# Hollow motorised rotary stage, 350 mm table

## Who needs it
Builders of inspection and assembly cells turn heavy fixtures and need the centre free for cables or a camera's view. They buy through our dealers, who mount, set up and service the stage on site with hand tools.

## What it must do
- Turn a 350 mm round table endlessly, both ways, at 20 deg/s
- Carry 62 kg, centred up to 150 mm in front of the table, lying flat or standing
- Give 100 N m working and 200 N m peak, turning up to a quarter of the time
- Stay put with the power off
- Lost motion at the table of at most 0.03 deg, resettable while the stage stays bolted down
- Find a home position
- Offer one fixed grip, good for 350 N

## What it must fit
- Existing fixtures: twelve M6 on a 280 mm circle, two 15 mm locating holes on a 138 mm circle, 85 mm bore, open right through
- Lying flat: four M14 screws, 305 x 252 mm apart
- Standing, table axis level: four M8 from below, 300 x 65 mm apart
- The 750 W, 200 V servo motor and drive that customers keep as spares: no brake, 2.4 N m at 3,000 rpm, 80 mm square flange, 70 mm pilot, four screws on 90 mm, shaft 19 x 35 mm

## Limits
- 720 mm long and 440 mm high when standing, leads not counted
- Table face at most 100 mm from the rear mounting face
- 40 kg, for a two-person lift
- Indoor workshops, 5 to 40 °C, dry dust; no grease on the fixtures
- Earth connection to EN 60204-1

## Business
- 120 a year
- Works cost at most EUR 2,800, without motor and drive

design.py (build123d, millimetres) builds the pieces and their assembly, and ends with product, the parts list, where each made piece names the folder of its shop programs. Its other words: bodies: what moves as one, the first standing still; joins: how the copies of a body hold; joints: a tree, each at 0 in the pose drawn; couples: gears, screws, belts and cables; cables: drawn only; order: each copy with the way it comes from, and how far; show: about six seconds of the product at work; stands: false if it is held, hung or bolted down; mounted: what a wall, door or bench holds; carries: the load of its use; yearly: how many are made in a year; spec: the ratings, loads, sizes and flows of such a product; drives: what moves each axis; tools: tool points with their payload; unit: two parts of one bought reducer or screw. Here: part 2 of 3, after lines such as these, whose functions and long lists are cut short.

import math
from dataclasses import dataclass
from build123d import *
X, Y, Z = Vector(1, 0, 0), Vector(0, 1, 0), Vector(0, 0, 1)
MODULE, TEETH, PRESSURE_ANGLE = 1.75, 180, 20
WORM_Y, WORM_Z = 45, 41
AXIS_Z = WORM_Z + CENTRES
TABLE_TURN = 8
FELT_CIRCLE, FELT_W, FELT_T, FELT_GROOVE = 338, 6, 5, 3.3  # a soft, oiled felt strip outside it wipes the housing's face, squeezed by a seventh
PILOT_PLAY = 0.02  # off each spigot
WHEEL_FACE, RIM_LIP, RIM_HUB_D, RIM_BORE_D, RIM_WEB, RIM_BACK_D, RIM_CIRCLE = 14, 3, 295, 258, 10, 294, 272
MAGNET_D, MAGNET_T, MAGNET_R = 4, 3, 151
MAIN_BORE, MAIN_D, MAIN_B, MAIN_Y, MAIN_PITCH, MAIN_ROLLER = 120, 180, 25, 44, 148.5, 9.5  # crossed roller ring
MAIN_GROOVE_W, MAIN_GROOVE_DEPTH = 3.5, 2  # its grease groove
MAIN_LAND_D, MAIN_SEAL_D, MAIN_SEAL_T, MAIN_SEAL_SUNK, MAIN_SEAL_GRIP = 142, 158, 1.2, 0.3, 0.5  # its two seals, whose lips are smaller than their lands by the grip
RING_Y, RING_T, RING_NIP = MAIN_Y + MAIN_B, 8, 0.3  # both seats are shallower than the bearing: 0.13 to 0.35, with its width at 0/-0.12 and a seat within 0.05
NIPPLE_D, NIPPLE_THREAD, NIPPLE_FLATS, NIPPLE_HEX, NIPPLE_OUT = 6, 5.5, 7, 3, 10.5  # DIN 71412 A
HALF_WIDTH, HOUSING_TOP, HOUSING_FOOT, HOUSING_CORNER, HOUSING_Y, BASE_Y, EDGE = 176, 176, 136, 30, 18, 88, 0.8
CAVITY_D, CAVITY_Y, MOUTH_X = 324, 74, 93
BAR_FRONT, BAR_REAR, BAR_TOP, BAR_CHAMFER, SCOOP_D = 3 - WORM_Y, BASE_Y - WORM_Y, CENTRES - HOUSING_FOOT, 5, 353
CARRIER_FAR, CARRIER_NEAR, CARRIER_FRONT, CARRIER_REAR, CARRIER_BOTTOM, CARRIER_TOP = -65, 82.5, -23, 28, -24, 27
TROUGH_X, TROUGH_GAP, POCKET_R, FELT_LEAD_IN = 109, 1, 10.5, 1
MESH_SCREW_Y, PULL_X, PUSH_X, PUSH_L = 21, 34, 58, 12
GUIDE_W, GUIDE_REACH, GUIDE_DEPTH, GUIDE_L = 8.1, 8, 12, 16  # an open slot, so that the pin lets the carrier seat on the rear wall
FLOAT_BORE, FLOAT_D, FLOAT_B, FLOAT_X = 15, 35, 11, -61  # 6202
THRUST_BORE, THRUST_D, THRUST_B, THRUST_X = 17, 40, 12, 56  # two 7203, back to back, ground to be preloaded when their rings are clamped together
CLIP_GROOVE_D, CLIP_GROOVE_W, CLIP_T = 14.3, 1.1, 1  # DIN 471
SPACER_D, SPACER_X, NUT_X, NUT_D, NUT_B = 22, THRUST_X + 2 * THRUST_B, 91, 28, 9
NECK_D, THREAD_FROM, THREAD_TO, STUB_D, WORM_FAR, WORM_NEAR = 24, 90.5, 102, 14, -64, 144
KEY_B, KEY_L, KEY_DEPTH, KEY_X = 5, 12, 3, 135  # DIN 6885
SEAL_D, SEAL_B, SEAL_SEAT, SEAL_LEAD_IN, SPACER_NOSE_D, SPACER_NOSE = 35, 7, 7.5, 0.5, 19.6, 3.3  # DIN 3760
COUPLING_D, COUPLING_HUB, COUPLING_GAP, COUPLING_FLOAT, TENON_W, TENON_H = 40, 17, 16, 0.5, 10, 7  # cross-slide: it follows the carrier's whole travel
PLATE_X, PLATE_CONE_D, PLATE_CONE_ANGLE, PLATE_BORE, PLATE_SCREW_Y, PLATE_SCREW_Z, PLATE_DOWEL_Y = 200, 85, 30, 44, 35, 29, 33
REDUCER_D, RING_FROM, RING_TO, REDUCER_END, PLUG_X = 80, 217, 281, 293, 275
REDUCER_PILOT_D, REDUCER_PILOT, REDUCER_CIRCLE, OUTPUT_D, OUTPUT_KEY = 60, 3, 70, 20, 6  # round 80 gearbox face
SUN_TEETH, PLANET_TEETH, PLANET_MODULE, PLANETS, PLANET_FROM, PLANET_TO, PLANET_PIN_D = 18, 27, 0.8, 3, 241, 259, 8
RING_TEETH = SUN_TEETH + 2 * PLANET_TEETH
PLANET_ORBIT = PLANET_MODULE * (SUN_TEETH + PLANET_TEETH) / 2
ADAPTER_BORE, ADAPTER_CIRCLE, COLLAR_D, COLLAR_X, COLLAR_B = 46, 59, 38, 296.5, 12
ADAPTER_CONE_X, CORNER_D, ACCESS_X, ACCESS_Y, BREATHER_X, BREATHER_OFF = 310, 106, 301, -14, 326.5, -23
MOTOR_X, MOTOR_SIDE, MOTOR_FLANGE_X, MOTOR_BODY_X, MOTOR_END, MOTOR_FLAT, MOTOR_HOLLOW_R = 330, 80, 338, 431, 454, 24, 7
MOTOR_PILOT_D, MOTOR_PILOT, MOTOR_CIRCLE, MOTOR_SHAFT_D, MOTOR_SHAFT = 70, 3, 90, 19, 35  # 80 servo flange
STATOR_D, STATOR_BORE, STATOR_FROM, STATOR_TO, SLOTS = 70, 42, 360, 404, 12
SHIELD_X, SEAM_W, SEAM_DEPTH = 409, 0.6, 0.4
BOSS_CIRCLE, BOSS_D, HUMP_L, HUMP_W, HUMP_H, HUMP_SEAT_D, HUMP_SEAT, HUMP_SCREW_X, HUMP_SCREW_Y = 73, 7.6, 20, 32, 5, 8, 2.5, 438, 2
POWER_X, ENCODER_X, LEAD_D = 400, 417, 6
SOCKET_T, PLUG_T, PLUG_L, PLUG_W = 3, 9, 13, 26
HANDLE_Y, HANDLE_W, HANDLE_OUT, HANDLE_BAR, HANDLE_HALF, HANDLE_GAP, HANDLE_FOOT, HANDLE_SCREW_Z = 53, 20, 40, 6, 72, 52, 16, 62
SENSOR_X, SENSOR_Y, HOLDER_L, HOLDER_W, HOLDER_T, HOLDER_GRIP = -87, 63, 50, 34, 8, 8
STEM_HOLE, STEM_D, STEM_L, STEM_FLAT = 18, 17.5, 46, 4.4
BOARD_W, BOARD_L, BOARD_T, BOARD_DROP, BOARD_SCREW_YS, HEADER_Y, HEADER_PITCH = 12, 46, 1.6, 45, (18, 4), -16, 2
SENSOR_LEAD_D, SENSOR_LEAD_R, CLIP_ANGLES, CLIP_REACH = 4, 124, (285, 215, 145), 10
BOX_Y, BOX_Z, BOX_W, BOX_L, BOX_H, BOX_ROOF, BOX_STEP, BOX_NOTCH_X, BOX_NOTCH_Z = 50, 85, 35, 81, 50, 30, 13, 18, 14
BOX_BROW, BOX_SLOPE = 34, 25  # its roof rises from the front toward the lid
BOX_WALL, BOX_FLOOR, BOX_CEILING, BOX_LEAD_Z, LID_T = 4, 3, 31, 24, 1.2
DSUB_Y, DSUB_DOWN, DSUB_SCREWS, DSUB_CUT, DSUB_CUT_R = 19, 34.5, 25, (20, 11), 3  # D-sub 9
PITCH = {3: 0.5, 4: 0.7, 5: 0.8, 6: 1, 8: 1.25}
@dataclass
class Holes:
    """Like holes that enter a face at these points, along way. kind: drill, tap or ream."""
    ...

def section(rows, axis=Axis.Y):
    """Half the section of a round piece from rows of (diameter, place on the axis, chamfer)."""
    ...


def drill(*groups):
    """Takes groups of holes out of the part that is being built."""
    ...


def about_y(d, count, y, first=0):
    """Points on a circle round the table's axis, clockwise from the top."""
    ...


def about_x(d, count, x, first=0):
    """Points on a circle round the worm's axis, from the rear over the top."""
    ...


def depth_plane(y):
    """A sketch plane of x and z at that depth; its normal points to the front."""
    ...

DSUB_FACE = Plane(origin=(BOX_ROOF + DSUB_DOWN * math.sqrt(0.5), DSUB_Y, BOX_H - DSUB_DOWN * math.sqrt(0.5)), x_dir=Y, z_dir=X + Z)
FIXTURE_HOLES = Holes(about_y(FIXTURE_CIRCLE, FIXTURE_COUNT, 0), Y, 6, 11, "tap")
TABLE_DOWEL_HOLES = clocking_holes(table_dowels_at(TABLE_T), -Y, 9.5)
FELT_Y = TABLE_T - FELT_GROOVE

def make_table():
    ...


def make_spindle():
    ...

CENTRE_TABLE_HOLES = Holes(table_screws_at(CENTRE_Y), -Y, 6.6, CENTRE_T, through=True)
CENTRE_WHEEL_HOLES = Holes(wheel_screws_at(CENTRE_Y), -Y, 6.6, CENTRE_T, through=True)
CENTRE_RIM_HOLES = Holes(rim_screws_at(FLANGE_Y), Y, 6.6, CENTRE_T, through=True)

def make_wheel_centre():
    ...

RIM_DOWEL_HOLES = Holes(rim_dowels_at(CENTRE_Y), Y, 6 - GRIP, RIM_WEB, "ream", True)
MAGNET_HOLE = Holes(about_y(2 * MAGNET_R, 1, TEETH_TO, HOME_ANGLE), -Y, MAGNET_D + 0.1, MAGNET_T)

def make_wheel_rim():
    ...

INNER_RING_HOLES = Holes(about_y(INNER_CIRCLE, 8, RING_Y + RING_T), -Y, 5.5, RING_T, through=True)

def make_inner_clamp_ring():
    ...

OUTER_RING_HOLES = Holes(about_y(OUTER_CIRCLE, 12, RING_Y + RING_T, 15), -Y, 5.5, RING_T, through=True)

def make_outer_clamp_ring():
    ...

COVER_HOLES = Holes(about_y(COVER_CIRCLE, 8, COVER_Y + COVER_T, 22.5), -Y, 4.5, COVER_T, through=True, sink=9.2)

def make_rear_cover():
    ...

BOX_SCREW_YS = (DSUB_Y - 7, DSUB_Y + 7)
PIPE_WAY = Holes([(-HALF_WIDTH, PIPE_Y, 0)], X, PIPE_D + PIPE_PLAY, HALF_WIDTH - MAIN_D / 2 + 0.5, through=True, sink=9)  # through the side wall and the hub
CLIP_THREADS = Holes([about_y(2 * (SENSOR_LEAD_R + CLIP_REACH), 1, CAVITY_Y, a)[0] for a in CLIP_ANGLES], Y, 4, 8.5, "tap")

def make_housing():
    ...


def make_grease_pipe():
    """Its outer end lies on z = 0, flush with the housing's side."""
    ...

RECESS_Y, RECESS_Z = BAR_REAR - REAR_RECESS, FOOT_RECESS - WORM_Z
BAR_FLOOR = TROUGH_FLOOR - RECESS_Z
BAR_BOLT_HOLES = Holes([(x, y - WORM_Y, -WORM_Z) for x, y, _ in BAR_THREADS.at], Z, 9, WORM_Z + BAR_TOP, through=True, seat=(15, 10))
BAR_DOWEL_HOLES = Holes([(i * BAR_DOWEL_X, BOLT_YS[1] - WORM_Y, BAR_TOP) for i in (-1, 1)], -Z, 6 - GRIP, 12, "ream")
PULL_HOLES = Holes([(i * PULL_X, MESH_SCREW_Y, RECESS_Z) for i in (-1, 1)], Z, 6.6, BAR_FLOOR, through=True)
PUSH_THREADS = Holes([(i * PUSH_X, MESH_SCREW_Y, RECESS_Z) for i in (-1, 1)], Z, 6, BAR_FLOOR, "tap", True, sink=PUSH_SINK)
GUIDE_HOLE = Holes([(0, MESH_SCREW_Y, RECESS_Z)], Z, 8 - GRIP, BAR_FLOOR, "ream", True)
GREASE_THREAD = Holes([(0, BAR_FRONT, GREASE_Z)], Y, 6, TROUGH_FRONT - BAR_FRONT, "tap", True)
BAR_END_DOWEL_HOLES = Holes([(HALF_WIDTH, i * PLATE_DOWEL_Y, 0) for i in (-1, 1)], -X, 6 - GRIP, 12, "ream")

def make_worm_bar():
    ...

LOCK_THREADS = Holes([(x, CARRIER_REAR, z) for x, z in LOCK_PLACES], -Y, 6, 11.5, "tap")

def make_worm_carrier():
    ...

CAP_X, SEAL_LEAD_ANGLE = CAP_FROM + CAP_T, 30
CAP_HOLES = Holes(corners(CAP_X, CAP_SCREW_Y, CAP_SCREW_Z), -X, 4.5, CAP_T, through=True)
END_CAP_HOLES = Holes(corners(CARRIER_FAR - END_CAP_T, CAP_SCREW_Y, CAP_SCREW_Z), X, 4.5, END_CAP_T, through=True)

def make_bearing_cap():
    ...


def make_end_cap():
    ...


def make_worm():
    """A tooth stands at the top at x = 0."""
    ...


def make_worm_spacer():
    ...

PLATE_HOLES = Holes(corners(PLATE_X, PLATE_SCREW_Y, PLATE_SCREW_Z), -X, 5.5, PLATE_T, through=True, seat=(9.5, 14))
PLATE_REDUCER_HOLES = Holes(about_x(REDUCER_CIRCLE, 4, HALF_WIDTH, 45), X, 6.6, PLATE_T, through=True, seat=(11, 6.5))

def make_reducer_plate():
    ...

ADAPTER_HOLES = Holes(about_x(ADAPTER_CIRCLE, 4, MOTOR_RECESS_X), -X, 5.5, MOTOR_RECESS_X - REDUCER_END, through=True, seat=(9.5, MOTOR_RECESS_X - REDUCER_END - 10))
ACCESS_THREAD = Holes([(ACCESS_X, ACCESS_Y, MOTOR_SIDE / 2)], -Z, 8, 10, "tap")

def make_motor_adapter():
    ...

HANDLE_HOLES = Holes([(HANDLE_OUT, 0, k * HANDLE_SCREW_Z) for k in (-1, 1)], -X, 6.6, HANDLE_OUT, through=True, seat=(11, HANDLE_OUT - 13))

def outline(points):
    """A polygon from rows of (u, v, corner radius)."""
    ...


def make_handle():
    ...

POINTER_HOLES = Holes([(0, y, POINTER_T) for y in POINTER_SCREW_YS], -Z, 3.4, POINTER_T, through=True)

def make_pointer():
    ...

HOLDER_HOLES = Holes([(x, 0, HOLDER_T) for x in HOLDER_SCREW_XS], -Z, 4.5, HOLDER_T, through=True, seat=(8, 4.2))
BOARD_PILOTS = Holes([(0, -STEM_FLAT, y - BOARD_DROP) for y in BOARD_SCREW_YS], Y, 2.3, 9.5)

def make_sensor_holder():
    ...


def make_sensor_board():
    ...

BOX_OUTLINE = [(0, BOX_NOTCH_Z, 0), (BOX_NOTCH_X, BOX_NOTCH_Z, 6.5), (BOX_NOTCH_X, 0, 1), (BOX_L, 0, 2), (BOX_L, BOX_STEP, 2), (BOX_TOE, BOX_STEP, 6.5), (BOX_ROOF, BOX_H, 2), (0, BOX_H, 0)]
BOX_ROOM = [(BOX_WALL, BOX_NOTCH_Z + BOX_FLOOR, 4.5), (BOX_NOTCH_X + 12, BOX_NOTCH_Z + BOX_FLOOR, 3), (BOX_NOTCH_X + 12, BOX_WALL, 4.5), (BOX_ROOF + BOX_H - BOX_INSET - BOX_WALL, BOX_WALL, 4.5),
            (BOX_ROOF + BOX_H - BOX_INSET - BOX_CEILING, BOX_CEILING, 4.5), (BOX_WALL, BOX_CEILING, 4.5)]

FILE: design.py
BOX_HOLES = Holes([(0, y, BOX_LEAD_Z) for y in BOX_SCREW_YS], X, 3.4, BOX_WALL + 1, through=True)
BOX_LEAD_HOLE = Holes([(0, DSUB_Y, BOX_LEAD_Z)], X, 6, BOX_WALL + 2, through=True)
LID_SCREW_PLACES = [(BOX_NOTCH_X + 6, 7), (BOX_L - 6, 7), (BOX_ROOF / 2, BOX_H - 10)]
LID_THREADS = Holes([(x, BOX_W, z) for x, z in LID_SCREW_PLACES], -Y, 3, 7, "tap")
DSUB_THREADS = Holes([tuple(DSUB_FACE.from_local_coords((i * DSUB_SCREWS / 2, 0, 0))) for i in (-1, 1)], -DSUB_FACE.z_dir, 3, BOX_WALL, "tap", True)
LID_HOLES = Holes([(x, BOX_W + LID_T, z) for x, z in LID_SCREW_PLACES], -Y, 3.4, LID_T, through=True)


def make_connector_box():
    with BuildPart() as box:
        extrude(Plane.XZ * outline(BOX_OUTLINE), BOX_W, dir=Y)
        split(bisect_by=Plane((0, 0, BOX_BROW), x_dir=X, z_dir=Z.rotate(Axis.X, BOX_SLOPE)), keep=Keep.BOTTOM)
        extrude(depth_plane(BOX_FLOOR) * outline(BOX_ROOM), BOX_W, dir=Y, mode=Mode.SUBTRACT)
        with BuildSketch(DSUB_FACE):
            RectangleRounded(*DSUB_CUT, DSUB_CUT_R)
        extrude(amount=-BOX_WALL - 1, mode=Mode.SUBTRACT)
        drill(BOX_HOLES, BOX_LEAD_HOLE, LID_THREADS, DSUB_THREADS)
    return box.part


def make_box_lid():
    with BuildPart() as lid:
        extrude(depth_plane(BOX_W) * outline(BOX_OUTLINE), LID_T, dir=Y)
        drill(LID_HOLES)
    return lid.part


# ---------------------------------------------------------------- bought: screws and pins
HEAD_D = {3: 5.5, 4: 7, 5: 8.5, 6: 10, 8: 13}
KEY_SIZE = {3: 2.5, 4: 3, 5: 4, 6: 5, 8: 6}
SMALL_KEY_SIZE = {3: 2, 4: 2.5, 6: 3, 8: 4}


def make_screw(d, length, head, key, socket):
    """A screw with that head's rows, standing on z = 0 with a hexagon socket of that size and depth."""
    with BuildPart() as screw:
        revolve(Plane.XZ * section([(0, -length), (d, -length, 0.1 * d), *head, (0, head[-1][1])]), Axis.Z)
        with BuildSketch(Plane.XY.offset(head[-1][1])):
            RegularPolygon(key / 2, 6, major_radius=False)
        extrude(amount=-socket, mode=Mode.SUBTRACT)
    return screw.part


def make_cap_screw(d, length):  # ISO 4762
    return make_screw(d, length, [(d, 0), (HEAD_D[d], 0), (HEAD_D[d], d, 0.1 * d)], KEY_SIZE[d], 0.55 * d)


def make_countersunk_screw(d, length):  # ISO 10642
    return make_screw(d, length, [(d, -0.62 * d), (2.24 * d, 0)], SMALL_KEY_SIZE[d], 0.44 * d)


def make_button_screw(d, length):  # ISO 7380
    return make_screw(d, length, [(d, 0), (1.9 * d, 0), (1.9 * d, 0.08 * d), (1.7 * d, 0.24 * d), (1.35 * d, 0.42 * d), (0.85 * d, 0.55 * d)], SMALL_KEY_SIZE[d], 0.35 * d)


def make_set_screw(d, length):  # ISO 4026
    return make_screw(d, length, [(d, 0)], SMALL_KEY_SIZE[d], 0.5 * d)


def make_hex_bolt(length, d=6, flats=10, head=4):  # ISO 4017
    with BuildPart() as bolt:
        with BuildSketch():
            RegularPolygon(flats / 2, 6, major_radius=False)
        extrude(amount=head)
        revolve(Plane.XZ * section([(0, 0), (1.2 * flats, 0, 1), (1.2 * flats, head, 1), (0, head)]), Axis.Z, mode=Mode.INTERSECT)
        revolve(Plane.XZ * section([(0, -length), (d, -length, 0.1 * d), (d, 0), (0, 0)]), Axis.Z)
    return bolt.part


def make_flange_bolt(length, d=6, flats=10, head=6.6, flange=14.2, edge=1.1):  # DIN 6921
    with BuildPart() as bolt:
        add(make_hex_bolt(length, d, flats, head))
        revolve(Plane.XZ * section([(0, 0), (flange, 0), (flange, edge), (flats, edge + 0.9), (0, edge + 0.9)]), Axis.Z)
    return bolt.part


def make_grease_nipple():
    """Its hexagon stands on z = 0."""
    shank = [(2.5, NIPPLE_HEX), (2.5, -NIPPLE_THREAD), (NIPPLE_D, -NIPPLE_THREAD, 0.6)]
    head = [(6, NIPPLE_HEX), (4.9, 4.4), (4.9, 5.8), (6.5, 6.8), (6.5, 7.9), (3.2, NIPPLE_OUT), (2, NIPPLE_OUT), (2, NIPPLE_OUT - 0.5), (0, NIPPLE_OUT - 0.5), (0, NIPPLE_HEX)]
    with BuildPart() as nipple:
        with BuildSketch():
            RegularPolygon(NIPPLE_FLATS / 2, 6, major_radius=False, rotation=30)
            Circle(NIPPLE_D / 2, mode=Mode.SUBTRACT)
        extrude(amount=NIPPLE_HEX)
        revolve(Plane.XZ * section([*shank, *head]), Axis.Z)
        with Locations((0, 0, NIPPLE_OUT - 0.9)):  # the ball that closes it
            Sphere(0.9)
    return nipple.part


def make_tapping_screw(d=2.9, length=9.5):
    with BuildPart() as screw:
        revolve(Plane.XZ * section([(0, -length), (0.5, -length), (d, 0.8 * d - length), (d, 0), (5.6, 0), (5.6, 1.4), (3.7, 2.4), (0, 2.4)]), Axis.Z)
        with BuildSketch(Plane.XY.offset(2.4)):
            Rectangle(3, 0.6)
            Rectangle(0.6, 3)
        extrude(amount=-1.3, mode=Mode.SUBTRACT)
    return screw.part


def make_ring(bore, d, width, edge=0.0):
    """A washer, or any plain ring, standing on z = 0."""
    extra = (edge,) if edge else ()
    with BuildPart() as ring:
        revolve(Plane.XZ * section([(bore, 0), (d, 0, *extra), (d, width, *extra), (bore, width)]), Axis.Z)
    return ring.part


def make_nut(d=6, flats=10, height=5.2):  # ISO 4032
    with BuildPart() as nut:
        with BuildSketch():
            RegularPolygon(flats / 2, 6, major_radius=False)
        extrude(amount=height)
        revolve(Plane.XZ * section([(d, 0), (1.2 * flats, 0, 1), (1.2 * flats, height, 1), (d, height)]), Axis.Z, mode=Mode.INTERSECT)
    return nut.part


def make_dowel(d, length):  # ISO 8734
    with BuildPart() as pin:
        revolve(Plane.XZ * section([(0, 0), (0.9 * d, 0), (d, 0.2 * d), (d, length, 0.08 * d), (0, length)]), Axis.Z)
    return pin.part


def make_key():  # DIN 6885 A
    with BuildPart() as key:
        with BuildSketch():
            SlotOverall(KEY_L, KEY_B)
        extrude(amount=KEY_B)
        chamfer(key.faces().sort_by(Axis.Z)[0].edges() + key.faces().sort_by(Axis.Z)[-1].edges(), 0.4)
    return key.part


def make_circlip(lug=3.6, back=2.2, gap=3.3, wide=3.4):  # DIN 471
    inner, across = CLIP_GROOVE_D / 2, gap / 2 + wide / 2
    with BuildPart() as ring:
        with BuildSketch():
            with Locations((0, 0.2 * back)):
                Circle(inner + 0.8 * back)
            with Locations((-across, -0.6 * inner), (across, -0.6 * inner)):
                Rectangle(wide, inner + lug, align=(Align.CENTER, Align.MAX))
            Circle(inner + lug, mode=Mode.INTERSECT)
            Circle(inner, mode=Mode.SUBTRACT)
            Rectangle(gap, inner + 2 * lug, align=(Align.CENTER, Align.MAX), mode=Mode.SUBTRACT)
            with Locations((-across, -8.4), (across, -8.4)):
                Circle(0.85, mode=Mode.SUBTRACT)
        extrude(amount=CLIP_T)
    return ring.part


def make_lock_nut():
    with BuildPart() as nut:
        revolve(Plane.XZ * section([(THRUST_BORE, 0), (NUT_D, 0, 2), (NUT_D, NUT_B, 0.5), (THRUST_BORE, NUT_B)]), Axis.Z)
        with PolarLocations(NUT_D / 2, 4):
            Box(4, 4, 2 * NUT_B, mode=Mode.SUBTRACT)
    return nut.part


def make_cable_clip(band=1.2, width=10, end=15, bend=1):
    r, b = SENSOR_LEAD_D / 2 + band / 2, bend + band / 2
    loop_z, leg_z = r + band / 2, 1.5 * band + 0.2
    fall = math.degrees(math.asin((loop_z - leg_z - b) / (r + b)))
    knee = (r + b) * math.cos(math.radians(fall))
    with BuildPart() as clip:
        with BuildLine(Plane.XZ) as path:
            Line((end, band / 2), (0, band / 2))
            CenterArc((0, loop_z), r, -90, -270 - fall)
            CenterArc((knee, leg_z + b), b, 180 - fall, 90 + fall)
            Line((knee, leg_z), (end, leg_z))
        with BuildSketch(Plane((end, 0, band / 2), x_dir=Y, z_dir=-X)):
            Rectangle(width, band)
        sweep(path=path.line)
        with Locations((CLIP_REACH, 0)):
            Cylinder(2.2, 10, mode=Mode.SUBTRACT)
        fillet(clip.edges().filter_by(Axis.Z).group_by(Axis.X)[-1], 0.4 * width)
    return clip.part


# ---------------------------------------------------------------- bought: bearings, seal and coupling
def make_main_outer_ring():
    p, h, c, seat = MAIN_PITCH + 0.5, MAIN_ROLLER * 0.707, MAIN_B / 2, MAIN_SEAL_SUNK + MAIN_SEAL_T
    floor, half = MAIN_D - 2 * MAIN_GROOVE_DEPTH, MAIN_GROOVE_W / 2
    with BuildPart() as ring:
        revolve(Plane.XZ * section([(p, seat), (MAIN_SEAL_D, seat), (MAIN_SEAL_D, 0), (MAIN_D, 0, 1.25), (MAIN_D, c - half), (floor, c - half), (floor, c + half), (MAIN_D, c + half), (MAIN_D, MAIN_B, 1.25),
                                    (MAIN_SEAL_D, MAIN_B), (MAIN_SEAL_D, MAIN_B - seat), (p, MAIN_B - seat), (p, c + h), (p + 2 * h, c), (p, c - h)]), Axis.Z)
        with Locations(Plane((0, 0, c), z_dir=X)):  # two holes lead from the groove to the rollers
            Cylinder(1, MAIN_D, mode=Mode.SUBTRACT)
    return ring.part


def make_main_inner_ring():
    # The crossed rollers are one ridge on it
    p, h, c, step = MAIN_PITCH, MAIN_ROLLER * 0.707, MAIN_B / 2, 2 * MAIN_SEAL_T
    with BuildPart() as ring:
        revolve(Plane.XZ * section([(MAIN_BORE, 0, 1.25), (MAIN_LAND_D, 0), (MAIN_LAND_D, step), (p - 0.5, step), (p - 0.5, c - h), (p, c - h), (p + 2 * h, c), (p, c + h), (p - 0.5, c + h),
                                    (p - 0.5, MAIN_B - step), (MAIN_LAND_D, MAIN_B - step), (MAIN_LAND_D, MAIN_B), (MAIN_BORE, MAIN_B, 1.25)]), Axis.Z)
    return ring.part


def ball_track(bore, d, width, play=0.0):
    return Solid.make_torus((bore + d) / 4, 0.16 * (d - bore) + play, Plane.XY.offset(width / 2))


def make_inner_race(bore, d, width, balls=False):
    # The balls, where they are drawn, are one round ridge on it
    with BuildPart() as ring:
        revolve(Plane.XZ * section([(bore, 0, 0.5), (bore + 0.32 * (d - bore), 0), (bore + 0.32 * (d - bore), width), (bore, width, 0.5)]), Axis.Z)
        if balls:
            add(ball_track(bore, d, width))
    return ring.part


def make_outer_race(bore, d, width, balls=False):
    # Cage and seals are one body with the ring, and lie back from its faces
    inner, shield = bore + 0.32 * (d - bore) + 0.1, d - 0.32 * (d - bore)
    with BuildPart() as ring:
        revolve(Plane.XZ * section([(inner, 0.4), (shield, 0.4), (shield, 0), (d, 0, 0.5), (d, width, 0.5), (shield, width), (shield, width - 0.4), (inner, width - 0.4)]), Axis.Z)
        if balls:
            add(ball_track(bore, d, width, 0.02), mode=Mode.SUBTRACT)
    return ring.part


def make_shaft_seal(shaft, d, width):
    """Its air side lies on z = 0."""
    case = [(0.93, 0), (1, 0.1), (1, 0.9), (0.93, 1), (0.76, 1), (0.72, 0.95), (0.72, 0.28)]
    lip = [(0.3, 0.28), (0.25, 0.42), (0.3, 0.56), (0.3, 0.76), (0.36, 0.8), (0.36, 0.88), (0.3, 0.95), (0.23, 0.95), (0, 0.72), (0.205, 0.28), (0.22, 0)]
    with BuildPart() as seal:
        revolve(Plane.XZ * section([(shaft + a * (d - shaft), b * width) for a, b in case] + [(shaft + 2 * a * width, b * width) for a, b in lip]), Axis.Z)
    return seal.part


def make_coupling_hub(bore, key, turn):
    """Its tenon stands on z = 0 at that angle; the keyway is toward +y, the slit and its clamp screw toward -y."""
    # The clamp screw is one body with the hub
    with BuildPart() as hub:
        revolve(Plane.XZ * section([(bore, 0), (COUPLING_D, 0), (COUPLING_D, -COUPLING_HUB, 0.5), (bore, -COUPLING_HUB, 0.5)]), Axis.Z)
        with BuildSketch():
            Rectangle(COUPLING_D + 1, TENON_W, rotation=turn)
            Circle(COUPLING_D / 2, mode=Mode.INTERSECT)
            Circle(bore / 2, mode=Mode.SUBTRACT)
        extrude(amount=TENON_H)
        Box(key, bore / 2 + 0.47 * key, 2 * COUPLING_HUB, align=(Align.CENTER, Align.MIN, Align.CENTER), mode=Mode.SUBTRACT)
        with Locations((0, 0, -3)):
            Box(1.5, COUPLING_D, COUPLING_HUB, align=(Align.CENTER, Align.MAX, Align.MAX), mode=Mode.SUBTRACT)
        with BuildSketch(Plane.YZ.offset(4)):
            with Locations((-14.5, -10)):
                Circle(4.5)
        extrude(amount=COUPLING_D / 2, mode=Mode.SUBTRACT)
        for plane, r, length in ((Plane.YZ.offset(4), 4.25, 4.5), (Plane.YZ.offset(-4), 2.5, 8)):
            with BuildSketch(plane):
                with Locations((-14.5, -10)):
                    Circle(r)
            extrude(amount=length)
    return hub.part


def make_coupling_disc():
    """A groove in each face, at right angles to each other."""
    thick = COUPLING_GAP - 2 * COUPLING_FLOAT
    with BuildPart() as disc:
        revolve(Plane.XZ * section([(12, 0), (COUPLING_D, 0, 0.5), (COUPLING_D, thick, 0.5), (12, thick)]), Axis.Z)
        for z, turn in ((0, 0), (thick - TENON_H, 90)):
            with BuildSketch(Plane.XY.offset(z)):
                Rectangle(COUPLING_D + 1, TENON_W, rotation=turn)
            extrude(amount=TENON_H, mode=Mode.SUBTRACT)
    return disc.part


# ---------------------------------------------------------------- bought: planetary reducer
GEAR_BEARING = (25, 47, 12)  # 6005
SPIGOT_D, GEAR_PLAY = 68, 0.2  # sun, planets and ring are plain at their pitch circles
OUTPUT_X = WORM_NEAR + COUPLING_GAP
GEAR_BEARING_XS = (204, 217, 274)
REDUCER_THREADS = Holes(about_x(REDUCER_CIRCLE, 4, PLATE_X, 45), X, 6, 14.5, through=True)
REAR_THREADS = Holes(about_x(ADAPTER_CIRCLE, 4, REDUCER_END), -X, 5, 12, through=True)
RING_SCREW_HOLES = [Holes([p], Vector(0, -p[1], -p[2]).normalized(), 7, 4, through=True) for p in about_x(REDUCER_D, 4, PLUG_X)]


COLLAR_HOLE = Holes([(ACCESS_X, ACCESS_Y, COLLAR_D / 2)], -Z, 4.5, COLLAR_D / 2, through=True, seat=(7.6, COLLAR_D / 2 - 4))
COLLAR_THREAD = Holes([(ACCESS_X, ACCESS_Y, -0.75)], -Z, 4, COLLAR_D / 2, through=True)


def make_reducer_flange():
    with BuildPart() as flange:
        revolve(section([(40, PLATE_X - REDUCER_PILOT), (REDUCER_PILOT_D, PLATE_X - REDUCER_PILOT, 0.5), (REDUCER_PILOT_D, PLATE_X), (REDUCER_D, PLATE_X, 0.8), (REDUCER_D, RING_FROM, 0.4),
                         (SPIGOT_D, RING_FROM), (SPIGOT_D, 230), (GEAR_BEARING[1], 230), (GEAR_BEARING[1], GEAR_BEARING_XS[0]), (40, GEAR_BEARING_XS[0])], Axis.X), Axis.X)
        drill(REDUCER_THREADS)
    return flange.part


def make_reducer_ring():
    teeth_d = PLANET_MODULE * RING_TEETH + GEAR_PLAY
    with BuildPart() as ring:
        revolve(section([(SPIGOT_D, RING_FROM), (REDUCER_D, RING_FROM, 0.4), (REDUCER_D, RING_TO, 0.4), (SPIGOT_D, RING_TO), (SPIGOT_D, PLANET_TO + 1), (teeth_d, PLANET_TO + 1),
                         (teeth_d, PLANET_FROM - 1), (SPIGOT_D, PLANET_FROM - 1)], Axis.X), Axis.X)
        drill(*RING_SCREW_HOLES)
    return ring.part


def make_ring_screw():
    with BuildPart() as screw:
        Cylinder(3.5, 3.5, align=(Align.CENTER, Align.CENTER, Align.MIN))
        with BuildSketch(Plane.XY.offset(3.5)):
            RegularPolygon(1.5, 6, major_radius=False)
        extrude(amount=-2.2, mode=Mode.SUBTRACT)
    return screw.part


def make_reducer_rear_flange():
    seat = GEAR_BEARING_XS[2] + GEAR_BEARING[2]
    with BuildPart() as flange:
        revolve(section([(GEAR_BEARING[1], 270), (SPIGOT_D, 270), (SPIGOT_D, RING_TO), (REDUCER_D, RING_TO, 0.4), (REDUCER_D, REDUCER_END, 0.5), (ADAPTER_BORE - PILOT_PLAY, REDUCER_END),
                         (ADAPTER_BORE - PILOT_PLAY, REDUCER_END + 3, 0.5), (40, REDUCER_END + 3), (40, seat), (GEAR_BEARING[1], seat)], Axis.X), Axis.X)
        drill(REAR_THREADS)
    return flange.part


def make_planet_carrier():
    with BuildPart() as carrier:
        revolve(section([(0, OUTPUT_X), (OUTPUT_D, OUTPUT_X, 0.8), (OUTPUT_D, 196), (GEAR_BEARING[0], 196), (GEAR_BEARING[0], 229), (31, 229), (31, 233), (54, 233), (54, PLANET_FROM), (0, PLANET_FROM)], Axis.X), Axis.X)
        with BuildSketch(Plane.YZ.offset(PLANET_FROM)):
            with PolarLocations(PLANET_ORBIT, PLANETS, 90):
                Circle(PLANET_PIN_D / 2)
            with PolarLocations(PLANET_ORBIT + 2, PLANETS, 30):
                Circle(5.5)
        extrude(amount=PLANET_TO - PLANET_FROM)
        revolve(section([(17, PLANET_TO), (54, PLANET_TO), (54, PLANET_TO + 6), (17, PLANET_TO + 6)], Axis.X), Axis.X)
        with BuildSketch(Plane.XY.offset(OUTPUT_D / 2 - 3.5)):  # its key
            with Locations((OUTPUT_X + 17, 0)):
                SlotOverall(28, OUTPUT_KEY)
        extrude(amount=OUTPUT_KEY)
    return carrier.part


def make_planet():
    return make_ring(PLANET_PIN_D + 0.06, PLANET_MODULE * PLANET_TEETH - GEAR_PLAY, PLANET_TO - PLANET_FROM - 0.4, 0.4)


def make_sun_shaft():
    """The sun, its shaft, and the slit collet and collar that grip the motor's shaft."""
    sun_d, socket = PLANET_MODULE * SUN_TEETH - GEAR_PLAY, MOTOR_X - MOTOR_SHAFT - 1
    with BuildPart() as sun:
        revolve(section([(0, PLANET_FROM + 1), (sun_d, PLANET_FROM + 1, 0.4), (sun_d, 268), (GEAR_BEARING[0], 268), (GEAR_BEARING[0], 286), (30, 286), (30, COLLAR_X), (COLLAR_D, COLLAR_X), (COLLAR_D, COLLAR_X + COLLAR_B),
                         (27, COLLAR_X + COLLAR_B), (27, 320), (MOTOR_SHAFT_D, 320, 0.5), (MOTOR_SHAFT_D, socket), (0, socket)], Axis.X), Axis.X)
        with Locations((COLLAR_X, 0, 0)):
            Box(MOTOR_SHAFT, COLLAR_D, 1.5, align=(Align.MIN, Align.MAX, Align.CENTER), mode=Mode.SUBTRACT)
            Box(MOTOR_SHAFT, OUTPUT_KEY, MOTOR_SHAFT_D / 2 + 2.8, align=(Align.MIN, Align.CENTER, Align.MIN), mode=Mode.SUBTRACT)
        drill(COLLAR_HOLE, COLLAR_THREAD)
    return sun.part


# ---------------------------------------------------------------- bought: servo motor
FRONT_BEARING, FRONT_BEARING_X, REAR_BEARING, REAR_BEARING_X = (20, 47, 14), 333, (15, 35, 11), 417
MOTOR_HOLES = Holes(about_x(MOTOR_CIRCLE, 4, MOTOR_FLANGE_X, 45), -X, 6, MOTOR_FLANGE_X - MOTOR_X, through=True)
HUMP_HOLE = Holes([(HUMP_SCREW_X, HUMP_SCREW_Y, MOTOR_SIDE / 2 + HUMP_H)], -Z, 3, HUMP_H + 2.5, through=True, seat=(HUMP_SEAT_D, HUMP_SEAT))


def motor_outline(inset=0):
    """The square with its corners hollowed out for the flange screws."""
    half, flat = MOTOR_SIDE / 2 - inset, MOTOR_FLAT - inset
    quarter = [(half, flat, 1.5), (flat, flat, MOTOR_HOLLOW_R + inset), (flat, half, 1.5)]
    return outline([(*tuple(Vector(u, v).rotate(Axis.Z, a))[:2], r) for a in range(0, 360, 90) for u, v, r in quarter])


def make_motor_frame():
    with BuildPart() as frame:
        with BuildSketch(Plane.YZ.offset(MOTOR_X)):
            Rectangle(MOTOR_SIDE, MOTOR_SIDE)
            Circle(CORNER_D / 2, mode=Mode.INTERSECT)
        extrude(amount=MOTOR_FLANGE_X - MOTOR_X)
        chamfer(frame.faces().sort_by(Axis.X)[0].edges(), 0.5)
        extrude(Plane.YZ.offset(MOTOR_FLANGE_X) * motor_outline(SEAM_DEPTH), MOTOR_BODY_X - MOTOR_FLANGE_X)
        for seam, end in ((MOTOR_FLANGE_X, SHIELD_X), (SHIELD_X, MOTOR_BODY_X)):  # the stator's case and the rear end shield, each behind its seam
            extrude(Plane.YZ.offset(seam + SEAM_W) * motor_outline(), end - seam - SEAM_W)
        revolve(section([(0, MOTOR_X), (MOTOR_PILOT_D, MOTOR_X), (MOTOR_PILOT_D, MOTOR_X - MOTOR_PILOT, 0.5), (0, MOTOR_X - MOTOR_PILOT)], Axis.X), Axis.X)
        revolve(section([(0, MOTOR_X - MOTOR_PILOT), (21, MOTOR_X - MOTOR_PILOT), (21, FRONT_BEARING_X), (FRONT_BEARING[1], FRONT_BEARING_X), (FRONT_BEARING[1], 349), (STATOR_D, 349), (STATOR_D, 415),
                         (REAR_BEARING[1], 415), (REAR_BEARING[1], REAR_BEARING_X + REAR_BEARING[2]), (24, REAR_BEARING_X + REAR_BEARING[2]), (24, MOTOR_BODY_X), (0, MOTOR_BODY_X)], Axis.X), Axis.X, mode=Mode.SUBTRACT)
        drill(MOTOR_HOLES)
    return frame.part


def stator_slots():
    with BuildSketch() as slots:
        with PolarLocations(27, SLOTS):
            RectangleRounded(9, 7, 2)
    return Plane.YZ.offset(STATOR_FROM) * slots.sketch


def make_stator():
    with BuildPart() as stator:
        revolve(section([(STATOR_BORE, STATOR_FROM), (STATOR_D, STATOR_FROM), (STATOR_D, STATOR_TO), (STATOR_BORE, STATOR_TO)], Axis.X), Axis.X)
        extrude(stator_slots(), STATOR_TO - STATOR_FROM, mode=Mode.SUBTRACT)
    return stator.part


def make_winding():
    with BuildPart() as winding:
        extrude(stator_slots(), STATOR_TO - STATOR_FROM)
        for face, end in ((STATOR_FROM, STATOR_FROM - 8), (STATOR_TO, STATOR_TO + 8)):
            revolve(section([(44, face), (65, face), (65, end, 3), (44, end, 3)], Axis.X), Axis.X)
    return winding.part


def make_rotor():
    """Shaft, key, magnets and the encoder's code disc."""
    nose, front, rear = MOTOR_X - MOTOR_SHAFT, FRONT_BEARING_X + FRONT_BEARING[2], REAR_BEARING_X + REAR_BEARING[2]
    with BuildPart() as rotor:
        revolve(section([(0, nose), (MOTOR_SHAFT_D, nose, 0.8), (MOTOR_SHAFT_D, MOTOR_X), (FRONT_BEARING[0], MOTOR_X), (FRONT_BEARING[0], front), (25, front), (25, STATOR_FROM), (STATOR_BORE - 1, STATOR_FROM),
                         (STATOR_BORE - 1, STATOR_TO), (20, STATOR_TO), (20, REAR_BEARING_X), (REAR_BEARING[0], REAR_BEARING_X), (REAR_BEARING[0], rear), (9, rear), (9, 438), (36, 438), (36, 439), (0, 439)], Axis.X), Axis.X)
        with BuildSketch(Plane.XY.offset(MOTOR_SHAFT_D / 2 - 3.5)):
            with Locations((nose + 14, 0)):
                SlotOverall(22, OUTPUT_KEY)
        extrude(amount=OUTPUT_KEY)
    return rotor.part


def make_encoder():
    with BuildPart() as encoder:
        with BuildSketch(Plane.YZ.offset(MOTOR_BODY_X)):
            with PolarLocations(23, 3):
                Circle(2.5)
        extrude(amount=10)
        with BuildSketch(Plane.YZ.offset(MOTOR_BODY_X + 10)):
            Circle(27)
        extrude(amount=1.6)
        with Locations((MOTOR_BODY_X + 10, 0, 14)):  # the read head
            Box(1.4, 7, 6, align=(Align.MAX, Align.CENTER, Align.CENTER))
    return encoder.part


def make_encoder_cap():
    with BuildPart() as cap:
        extrude(Plane.YZ.offset(MOTOR_BODY_X) * motor_outline(), MOTOR_END - MOTOR_BODY_X)
        chamfer(cap.faces().sort_by(Axis.X)[-1].edges(), 1.2)
        with BuildSketch(Plane.YZ.offset(MOTOR_BODY_X)):  # a screw boss in each corner's hollow
            with PolarLocations(BOSS_CIRCLE / 2, 4, 45):
                Circle(BOSS_D / 2)
        extrude(amount=MOTOR_END - MOTOR_BODY_X - 1.5)
        with BuildSketch(Plane.XY.offset(MOTOR_SIDE / 2)):  # the hump over the encoder's wires
            with Locations((MOTOR_BODY_X, 0)):
                RectangleRounded(HUMP_L, HUMP_W, 3, align=(Align.MIN, Align.CENTER))
        extrude(amount=HUMP_H)
        fillet(cap.faces().sort_by(Axis.Z)[-1].edges(), 2.5)
        drill(HUMP_HOLE)
        extrude(Plane.YZ.offset(MOTOR_BODY_X) * motor_outline(2.5), MOTOR_END - MOTOR_BODY_X - 2.5, mode=Mode.SUBTRACT)
    return cap.part


def make_motor_socket():
    with BuildPart() as socket:
        with BuildSketch():
            RectangleRounded(PLUG_L + 3, PLUG_W + 6, 2)
        extrude(amount=SOCKET_T)
    return socket.part


def make_motor_plug(way):
    """A keyed, angled plug, whose lead leaves along way."""
    with BuildPart() as plug:
        with BuildSketch():
            RectangleRounded(PLUG_L, PLUG_W, 2.5)
        extrude(amount=PLUG_T)
        fillet(plug.faces().sort_by(Axis.Z)[-1].edges(), 2)
        with BuildSketch(Plane((0, 0, PLUG_T / 2), z_dir=way)):
            Circle(4)
        extrude(amount=abs(way.X) * PLUG_L / 2 + abs(way.Y) * PLUG_W / 2 + 2)
    return plug.part


# ---------------------------------------------------------------- bought: connectors
def d_shape(length, width):
    return outline([(-length / 2, width / 2, 2), (-length / 2 + 1.4, -width / 2, 2), (length / 2 - 1.4, -width / 2, 2), (length / 2, width / 2, 2)])


def make_dsub_socket():
    """Its flange lies on z = 0."""
    with BuildPart() as socket:
        with BuildSketch():
            RectangleRounded(30.8, 12.5, 1)
            with GridLocations(DSUB_SCREWS, 0, 2, 1):
                Circle(1.6, mode=Mode.SUBTRACT)
        extrude(amount=1)
        extrude(d_shape(16.9, 7.9), 6.5)
        extrude(d_shape(18.6, 9.6), -4)
        with BuildSketch(Plane.XY.offset(-4)):  # solder cups
            for count, y in ((5, 1.42), (4, -1.42)):
                with Locations((0, y)), GridLocations(2.77, 0, count, 1):
                    Circle(0.8)
        extrude(amount=-3)
    return socket.part


def make_jack_screw():
    with BuildPart() as screw:
        with BuildSketch():
            RegularPolygon(2.4, 6, major_radius=False, rotation=30)
        extrude(amount=5.5)
        Cylinder(1.5, 5, align=(Align.CENTER, Align.CENTER, Align.MAX))
        with Locations((0, 0, 5.5)):
            Hole(1.5, 4.5)
    return screw.part


DSUB_MATE, HOOD_T, HOOD_X, OUTLET_D, OUTLET_DROP, OUTLET_X, SLEEVE_X = 6.5, 4.5, 28, 18, 1, 38, 46


def make_dsub_plug():
    """With its 45 degree hood and its two locking screws."""
    outlet = Plane((0, -OUTLET_DROP, -OUTLET_DROP), x_dir=X, z_dir=Z - Y)
    with BuildPart() as plug:
        with BuildSketch(Plane.XY.offset(DSUB_MATE)):
            RectangleRounded(32, 15, 2)
        extrude(amount=HOOD_T)
        with BuildSketch(Plane.XY.offset(DSUB_MATE + HOOD_T)):
            RectangleRounded(30, 14, 4)
        with BuildSketch(outlet.offset(HOOD_X)):
            RectangleRounded(12, 12, 4)
        loft()
        with BuildSketch(outlet.offset(OUTLET_X)):
            Circle(OUTLET_D / 2)
        extrude(amount=13 - OUTLET_X)
        chamfer(plug.faces().filter_by(Axis((0, 0, 0), outlet.z_dir)).sort_by(Axis.Z)[-1].edges(), 1.5)
        with BuildSketch(outlet.offset(OUTLET_X)):
            Circle(4.5)
        extrude(amount=SLEEVE_X - OUTLET_X)
        split(bisect_by=Plane.XY.offset(2.5))
        extrude(Plane.XY.offset(1.5) * d_shape(17.9, 8.9), DSUB_MATE - 1.5)
        extrude(d_shape(16.85, 7.85), DSUB_MATE, mode=Mode.SUBTRACT)
        with BuildSketch(Plane.XY.offset(DSUB_MATE)):
            with GridLocations(DSUB_SCREWS, 0, 2, 1):
                Circle(1.5)
        extrude(amount=-3.5)
    return plug.part


HEADER_W, HEADER_H, HEADER_FROM, HEADER_TO = 7.9, 4.8, 1.35, -6.25  # JST PH, side entry


def make_lead_bush():
    """Its collar lies on z = 0."""
    with BuildPart() as bush:
        revolve(Plane.XZ * section([(SENSOR_LEAD_D, 1.5), (8, 1.5, 0.4), (8, 0), (BOX_LEAD_HOLE.d + 0.4, 0), (BOX_LEAD_HOLE.d + 0.4, -BOX_WALL), (BOX_LEAD_HOLE.d - 0.2, -BOX_WALL - 1),
                                    (BOX_LEAD_HOLE.d - 0.2, -12, 0.4), (SENSOR_LEAD_D, -12)]), Axis.Z)
    return bush.part


def make_header():
    """Under the board, which lies on z = 0; its mouth is toward -y."""
    with BuildPart() as header:
        with Locations((0, HEADER_FROM, 0)):
            Box(HEADER_W, HEADER_FROM - HEADER_TO, HEADER_H, align=(Align.CENTER, Align.MAX, Align.MAX))
        with Locations((0, HEADER_TO, -HEADER_H / 2)):
            Box(HEADER_W - 1.2, 4.5, HEADER_H - 1.2, align=(Align.CENTER, Align.MIN, Align.CENTER), mode=Mode.SUBTRACT)
        with BuildSketch():
            with GridLocations(HEADER_PITCH, 0, 3, 1):
                Circle(0.32)
        extrude(amount=BOARD_T + 1)
    return header.part


def make_header_plug():
    with BuildPart() as plug:
        with Locations((0, HEADER_TO, -HEADER_H / 2)):
            Box(HEADER_W - 1.15, 4.5, HEADER_H - 1.15, align=(Align.CENTER, Align.MIN, Align.CENTER))
            Box(HEADER_W, 2.4, HEADER_H - 0.4, align=(Align.CENTER, Align.MAX, Align.CENTER))
    return plug.part


# ---------------------------------------------------------------- assembly
AXIS = Pos(0, 0, AXIS_Z)
TURNED = AXIS * Rot(0, TABLE_TURN, 0)
DRIVE = Pos(0, WORM_Y, WORM_Z)
HANDLE = Pos(HALF_WIDTH, HANDLE_Y, AXIS_Z)
TOP = Pos(0, 0, AXIS_Z + HOUSING_TOP)
HOLDER = TOP * Pos(SENSOR_X, SENSOR_Y, 0)
BOARD = HOLDER * Location(Plane((0, -STEM_FLAT, -BOARD_DROP), x_dir=X, z_dir=-Y))
BOX = Pos(HALF_WIDTH, BOX_Y, BOX_Z)
DSUB = BOX * Location(DSUB_FACE)
PIPE = AXIS * PIPE_WAY.places()[0]
CLIPS = [AXIS * Location(Plane(p, x_dir=(p[0], 0, p[2]), z_dir=-Y)) for a in CLIP_ANGLES for p in about_y(2 * SENSOR_LEAD_R, 1, CAVITY_Y, a)]
PLANET_PLACES = about_x(2 * PLANET_ORBIT, PLANETS, PLANET_FROM + 0.2, 90)
LOOSE_SCREWS, LOOSE_SCREW_OUT = (4, 10), 12  # two fixture screws wait part way in, for the user's work
GREASE_SCREW_L, WASHER_T = 30, 1.6


def on_worm_axis(x, way=1):
    """A place at x on the drive's axis, with z along it and y up."""
    return DRIVE * Location(Plane((x, 0, 0), x_dir=Y * way, z_dir=X * way))


def on_table_axis(y):
    return AXIS * Location(Plane((0, y, 0), x_dir=X, z_dir=Y))


def each(frame, places, piece):
    return [frame * place * piece for place in places]


if __name__ == "__main__":
    m4x12, m5x20, m6x16, m6x25 = make_cap_screw(4, 12), make_cap_screw(5, 20), make_cap_screw(6, 16), make_cap_screw(6, 25)
    dowel = make_dowel(6, 20)

    thrust, floating = (THRUST_BORE, THRUST_D, THRUST_B), (FLOAT_BORE, FLOAT_D, FLOAT_B)
    thrust_places = [on_worm_axis(THRUST_X), on_worm_axis(SPACER_X, -1)]
    lock_places = LOCK_THREADS.places(CARRIER_REAR - RECESS_Y)
    seal_places = [on_table_axis(y) for y in (MAIN_Y + MAIN_SEAL_SUNK, RING_Y - MAIN_SEAL_SUNK - MAIN_SEAL_T)]
    motor_top = DRIVE * Pos(0, 0, MOTOR_SIDE / 2)
    assembly = Compound(children=[
        AXIS * make_housing(),  # Housing-1
        DRIVE * make_worm_bar(),  # Worm bar-1
        TURNED * make_table(),  # Table-1
        TURNED * make_spindle(),  # Spindle-1
        TURNED * make_wheel_centre(),  # Wheel centre-1
        TURNED * make_wheel_rim(),  # Wheel rim-1
        TURNED * make_inner_clamp_ring(),  # Inner clamp ring-1
        AXIS * make_outer_clamp_ring(),  # Outer clamp ring-1
        AXIS * make_rear_cover(),  # Rear cover-1
        on_table_axis(MAIN_Y) * make_main_outer_ring(),  # Main bearing outer ring-1
        on_table_axis(MAIN_Y) * make_main_inner_ring(),  # Main bearing inner ring-1
        *each(Pos(), seal_places, make_ring(MAIN_LAND_D - MAIN_SEAL_GRIP, MAIN_SEAL_D, MAIN_SEAL_T)),  # Main bearing seal
        PIPE * make_grease_pipe(),  # Grease pipe-1
        PIPE * make_grease_nipple(),  # Grease nipple-1
        on_table_axis(FELT_Y) * make_ring(FELT_CIRCLE - FELT_W, FELT_CIRCLE + FELT_W, FELT_T),  # Table felt-1
        *each(TURNED, MAGNET_HOLE.places(MAGNET_T), make_ring(0, MAGNET_D, MAGNET_T, 0.2)),  # Home magnet
        *each(TURNED, CENTRE_TABLE_HOLES.places(), m6x25),  # Table screw
        *each(TURNED, CENTRE_WHEEL_HOLES.places(), make_cap_screw(6, 12)),  # Wheel screw
        *each(TURNED, CENTRE_RIM_HOLES.places(), m6x16),  # Rim screw
        *each(TURNED, TABLE_DOWEL_HOLES.places(8), make_dowel(6, 24)),  # Table dowel
        *each(TURNED, RIM_DOWEL_HOLES.places(RIM_WEB), make_dowel(6, 16)),  # Rim dowel
        *each(TURNED, INNER_RING_HOLES.places(), make_cap_screw(5, 16)),  # Inner ring screw
        *each(TURNED, [FIXTURE_HOLES.places(-LOOSE_SCREW_OUT)[k] for k in LOOSE_SCREWS], make_cap_screw(6, 20)),  # Fixture screw
        *each(AXIS, OUTER_RING_HOLES.places(), m5x20),  # Outer ring screw
        *each(AXIS, COVER_HOLES.places(0.12), make_countersunk_screw(4, 10)),  # Cover screw
        *each(DRIVE, BAR_BOLT_HOLES.places(), make_cap_screw(8, 80)),  # Bar screw
        *each(DRIVE, BAR_DOWEL_HOLES.places(12), dowel),  # Bar dowel
        DRIVE * make_worm_carrier(),  # Worm carrier-1
        DRIVE * make_worm(),  # Worm-1
        *each(Pos(), thrust_places, make_outer_race(*thrust, balls=True)),  # Thrust bearing outer ring
        *each(Pos(), thrust_places, make_inner_race(*thrust, balls=True)),  # Thrust bearing inner ring
        on_worm_axis(FLOAT_X) * make_outer_race(*floating),  # Floating bearing outer ring-1
        on_worm_axis(FLOAT_X) * make_inner_race(*floating),  # Floating bearing inner ring-1
        on_worm_axis(FLOAT_X, -1) * make_circlip(),  # Circlip-1
        DRIVE * make_worm_spacer(),  # Worm spacer-1
        on_worm_axis(NUT_X) * make_lock_nut(),  # Lock nut-1
        DRIVE * make_bearing_cap(),  # Bearing cap-1
        on_worm_axis(CAP_X, -1) * make_shaft_seal(SPACER_D, SEAL_D, SEAL_B),  # Worm seal-1
        *each(DRIVE, CAP_HOLES.places(), make_cap_screw(4, 16)),  # Cap screw
        DRIVE * make_end_cap(),  # End cap-1
        *each(DRIVE, END_CAP_HOLES.places(), m4x12),  # End cap screw
        *each(DRIVE, GUIDE_HOLE.places(GUIDE_L + 0.5), make_dowel(8, GUIDE_L)),  # Guide pin
        *each(DRIVE, lock_places, make_flange_bolt(16)),  # Lock screw
        *each(DRIVE, PULL_HOLES.places(), make_hex_bolt(20)),  # Pull screw
        *each(DRIVE, PUSH_THREADS.places(BAR_FLOOR + TROUGH_GAP - PUSH_L), make_hex_bolt(PUSH_L)),  # Push screw
        *each(DRIVE, GREASE_THREAD.places(CARRIER_FRONT - BAR_FRONT - GREASE_SCREW_L), make_cap_screw(6, GREASE_SCREW_L)),  # Grease screw
        *each(DRIVE, GREASE_THREAD.places(), make_ring(6.4, 12, WASHER_T)),  # Grease screw washer
        *each(DRIVE, GREASE_THREAD.places(-WASHER_T), make_nut()),  # Grease screw nut
        DRIVE * Pos(KEY_X, 0, STUB_D / 2 - KEY_DEPTH) * make_key(),  # Worm key-1
        on_worm_axis(WORM_NEAR) * make_coupling_hub(STUB_D, KEY_B, 0),  # Worm hub-1
        on_worm_axis(WORM_NEAR + COUPLING_FLOAT) * make_coupling_disc(),  # Coupling disc-1
        on_worm_axis(OUTPUT_X, -1) * make_coupling_hub(OUTPUT_D, OUTPUT_KEY, 90),  # Reducer hub-1
        DRIVE * make_reducer_plate(),  # Reducer plate-1
        *each(DRIVE, BAR_END_DOWEL_HOLES.places(12), dowel),  # Plate dowel
        *each(DRIVE, PLATE_HOLES.places(), m5x20),  # Plate screw
        *each(DRIVE, PLATE_REDUCER_HOLES.places(), make_cap_screw(6, 30)),  # Reducer screw
        DRIVE * make_reducer_flange(),  # Reducer flange-1
        DRIVE * make_reducer_ring(),  # Reducer ring-1
        DRIVE * make_reducer_rear_flange(),  # Reducer rear flange-1
        *each(DRIVE, [h.places(h.depth)[0] for h in RING_SCREW_HOLES], make_ring_screw()),  # Reducer ring screw
        *each(Pos(), [on_worm_axis(x) for x in GEAR_BEARING_XS], make_ring(*GEAR_BEARING, 0.5)),  # Reducer bearing
        on_worm_axis(PLATE_X - REDUCER_PILOT) * make_shaft_seal(GEAR_BEARING[0] - 1, 40.3, SEAL_B),  # Reducer seal-1
        DRIVE * make_planet_carrier(),  # Planet carrier-1
        *each(Pos(), [Pos(0, y, z) * on_worm_axis(x) for x, y, z in PLANET_PLACES], make_planet()),  # Planet
        DRIVE * make_sun_shaft(),  # Sun shaft-1
        *each(DRIVE, COLLAR_HOLE.places(), m4x12),  # Collar screw
        DRIVE * make_motor_adapter(),  # Motor adapter-1
        *each(DRIVE, ADAPTER_HOLES.places(), m5x20),  # Adapter screw
        *each(DRIVE, ACCESS_THREAD.places(0), make_set_screw(8, 8)),  # Access plug
        DRIVE * make_motor_frame(),  # Motor frame-1
        DRIVE * make_stator(),  # Motor stator-1
        DRIVE * make_winding(),  # Motor winding-1
        DRIVE * make_rotor(),  # Motor rotor-1
        on_worm_axis(FRONT_BEARING_X) * make_ring(*FRONT_BEARING, 0.5),  # Motor front bearing-1
        on_worm_axis(REAR_BEARING_X) * make_ring(*REAR_BEARING, 0.5),  # Motor rear bearing-1
        DRIVE * make_encoder(),  # Encoder-1
        DRIVE * make_encoder_cap(),  # Encoder cap-1
        *each(DRIVE, HUMP_HOLE.places(), make_button_screw(3, 4)),  # Encoder cap screw
        *each(motor_top, [Pos(POWER_X, 0, 0), Pos(ENCODER_X, 0, 0)], make_motor_socket()),  # Motor socket
        motor_top * Pos(POWER_X, 0, SOCKET_T) * make_motor_plug(-X),  # Power plug-1
        motor_top * Pos(ENCODER_X, 0, SOCKET_T) * make_motor_plug(-Y),  # Encoder plug-1
        *each(DRIVE, MOTOR_HOLES.places(), m5x20),  # Motor screw
        HANDLE * make_handle(),  # Handle-1
        *each(HANDLE, HANDLE_HOLES.places(), m6x25),  # Handle screw
        TOP * make_pointer(),  # Pointer-1
        *each(TOP, POINTER_HOLES.places(), make_button_screw(3, 8)),  # Pointer screw
        HOLDER * make_sensor_holder(),  # Sensor holder-1
        *each(HOLDER, HOLDER_HOLES.places(), m4x12),  # Holder screw
        BOARD * make_sensor_board(),  # Sensor board-1
        *each(HOLDER, BOARD_PILOTS.places(-BOARD_T), make_tapping_screw()),  # Board screw
        BOARD * Pos(0, HEADER_Y, 0) * make_header(),  # Sensor header-1
        BOARD * Pos(0, HEADER_Y, 0) * make_header_plug(),  # Sensor plug-1
        *each(Pos(), CLIPS, make_cable_clip()),  # Cable clip
        *each(AXIS, CLIP_THREADS.places(-2.6), make_button_screw(4, 8)),  # Clip screw
        BOX * make_connector_box(),  # Connector box-1
        *each(BOX, Holes([(BOX_WALL, y, z) for _, y, z in BOX_HOLES.at], -X, 3, 0).places(), make_cap_screw(3, 10)),  # Box screw
        *each(BOX, Holes([(BOX_WALL, DSUB_Y, BOX_LEAD_Z)], -X, 0, 0).places(), make_lead_bush()),  # Lead bush
        BOX * make_box_lid(),  # Box lid-1
        *each(BOX, LID_HOLES.places(), make_button_screw(3, 6)),  # Lid screw
        DSUB * make_dsub_socket(),  # Signal socket-1
        *each(BOX, DSUB_THREADS.places(-1), make_jack_screw()),  # Jack screw
        DSUB * make_dsub_plug(),  # Signal plug-1
    ])


# ---------------------------------------------------------------- product
def copies(name, count):
    return [f"{name}-{k + 1}" for k in range(count)]


def put(what, way=None, travel=40):
    step = {"put": [what] if isinstance(what, str) else what}
    return step if way is None else {**step, "from": list(way), "travel": travel}


def made(folder, material, finish):
    return {"folder": folder, "material": material, "finish": finish}


def bought(name, material, finish, grams, **more):
    return {"bought": name, "material": material, "finish": finish, "grams": grams, **more}


def screw(name, finish="blackened steel"):
    return {"bought": name, "finish": finish}


def dowel_pin(d, length):
    return bought(f"hardened dowel pin {d} m6 x {length}, steel, ISO 8734", "hardened steel, 60 HRC", "ground steel", round(0.0062 * d * d * length, 1))


def tapped(holes):
    return [{"male": False, "d": holes.d, "pitch": PITCH[holes.d], "from": list(p), "to": list(Vector(p) + holes.way * holes.depth)} for p in holes.at]


def at(place, *point):
    return [round(v, 2) for v in (place * Pos(*point)).position]


ALUMINIUM, SHEET, BLACK, SILVER = "aluminium 6061-T6", "aluminium 5052-H32", "#2e2d33 anodised aluminium", "aluminium"
MAIN_BEARING = "crossed roller bearing 120 x 180 x 25, split outer ring, sealed on both sides, 100 kN"
THRUST_BEARING = "angular contact ball bearing 7203 B 2RS, 17 x 40 x 12, of a matched back-to-back pair with light preload"
REDUCER = "planetary gearbox, round 80, 5:1, 8 arcmin, 50 N m"
MOTOR = "AC servo motor 750 W, 200 V, 4 A, 2.4 N m, 3000 rpm, 80 frame, 17-bit encoder, thermal overload cut-out in its drive, with plugs and leads"
WORM_RATIO, REDUCER_RATIO = TEETH, 1 + RING_TEETH / SUN_TEETH
PAYLOAD_KG = 62

MAIN_BEARING_PARTS = ["Main bearing outer ring-1", "Main bearing inner ring-1", *copies("Main bearing seal", 2)]
REDUCER_PARTS = ["Reducer flange-1", "Reducer ring-1", "Reducer rear flange-1", "Reducer seal-1", "Planet carrier-1", "Sun shaft-1", *copies("Reducer ring screw", 4), *copies("Reducer bearing", 3), *copies("Planet", PLANETS)]
MOTOR_PARTS = ["Motor frame-1", "Motor stator-1", "Motor winding-1", "Motor rotor-1", "Motor front bearing-1", "Motor rear bearing-1", "Encoder-1", "Encoder cap-1", "Encoder cap screw-1", *copies("Motor socket", 2), "Power plug-1", "Encoder plug-1"]

MOTOR_TOP = DRIVE * Pos(0, 0, MOTOR_SIDE / 2 + SOCKET_T + PLUG_T / 2)
POWER_LEAD = [(at(MOTOR_TOP, POWER_X - PLUG_L / 2 - 2, 0, 0), (-1, 0, 0)), ((364, 44, 91), (-1, 0, 0.25)), ((322, 42, 102), (-1, -0.05, 0.08)), ((266, 37, 104), (-1, -0.1, 0)), ((214, 28, 102), (-1, 0, -0.12)),
              ((186, 54, 93), (0, 1, -0.15)), ((186, 86, 91), (0, 1, -0.1)), ((186, 122, 48), (0, 0.15, -1)), ((186, 165, LEAD_D / 2), (0, 1, 0))]
ENCODER_LEAD = [(at(MOTOR_TOP, ENCODER_X, -PLUG_W / 2 - 2, 0), (0, -1, 0)), ((406, 6, 86), (-0.6, -0.8, -0.5)), ((397, -3, 58), (-0.06, -0.05, -1)), ((395, -6, 28), (-0.12, -0.2, -1)), ((388, -30, LEAD_D / 2), (-0.3, -1, 0))]
SENSOR_LEAD = [(at(BOARD, 0, HEADER_Y + HEADER_TO - 2.4, -HEADER_H / 2), (0, 0, -1)),
               *[(at(clip, 0, 0, 3.2), tuple((clip * Pos(0, 1, 0)).position - clip.position)) for clip in CLIPS],
               (at(AXIS, 118, BOX_Y + DSUB_Y, BOX_Z + BOX_LEAD_Z - AXIS_Z), (1, 0, 0)), (at(BOX, BOX_WALL + 4, DSUB_Y, BOX_LEAD_Z), (1, 0, 0)),
               (at(BOX, 30, DSUB_Y, 17), (1, 0, -0.45)), (at(DSUB, 0, 0, -7), (1, 0, 0.6))]

product = {
    "name": "Hollow motorised rotary stage 350",
    "yearly": 120,
    "pieces": {
        "Housing": made("housing", ALUMINIUM, BLACK),
        "Worm bar": made("worm_bar", ALUMINIUM, BLACK),
        "Table": made("table", ALUMINIUM, BLACK),
        "Spindle": made("spindle", "alloy steel 42CrMo4", "ground steel"),
        "Wheel centre": made("wheel_centre", "structural steel S355", "blackened steel"),
        "Wheel rim": made("wheel_rim", "phosphor bronze", "bronze"),
        "Inner clamp ring": made("inner_clamp_ring", "steel C45", "blackened steel"),
        "Outer clamp ring": made("outer_clamp_ring", "steel C45", "blackened steel"),
        "Rear cover": made("rear_cover", SHEET, BLACK),
        "Grease pipe": made("grease_pipe", "brass C360", "brass"),
        "Worm carrier": made("worm_carrier", ALUMINIUM, SILVER),
        "Worm": {**made("worm", "alloy steel 42CrMo4", "ground steel"), "threads": [{"male": True, "d": THRUST_BORE, "pitch": 1, "from": [THREAD_FROM, 0, 0], "to": [THREAD_TO, 0, 0]}]},
        "Worm spacer": made("worm_spacer", "bearing steel 100Cr6", "ground steel"),
        "Bearing cap": made("bearing_cap", ALUMINIUM, SILVER),
        "End cap": made("end_cap", SHEET, SILVER),
        "Reducer plate": made("reducer_plate", ALUMINIUM, BLACK),
        "Motor adapter": made("motor_adapter", ALUMINIUM, SILVER),
        "Handle": made("handle", ALUMINIUM, BLACK),
        "Pointer": made("pointer", ALUMINIUM, SILVER),
        "Sensor holder": made("sensor_holder", "PA12", "black plastic"),
        "Sensor board": made("sensor_board", "FR4", "green"),
        "Connector box": made("connector_box", ALUMINIUM, BLACK),
        "Box lid": made("box_lid", SHEET, BLACK),
        "Main bearing outer ring": bought(MAIN_BEARING, "bearing steel", "ground steel", 1506.2),
        "Main bearing inner ring": bought(MAIN_BEARING, "bearing steel", "ground steel", 1113.8),
        "Main bearing seal": bought(MAIN_BEARING, "rubber NBR", "black rubber", 6),
        "Grease nipple": bought("grease nipple M6, DIN 71412 A, straight", "zinc steel", "zinc steel", 3.1,
                                threads=[{"male": True, "d": NIPPLE_D, "pitch": PITCH[NIPPLE_D], "from": [0, 0, -NIPPLE_THREAD], "to": [0, 0, 0]}]),
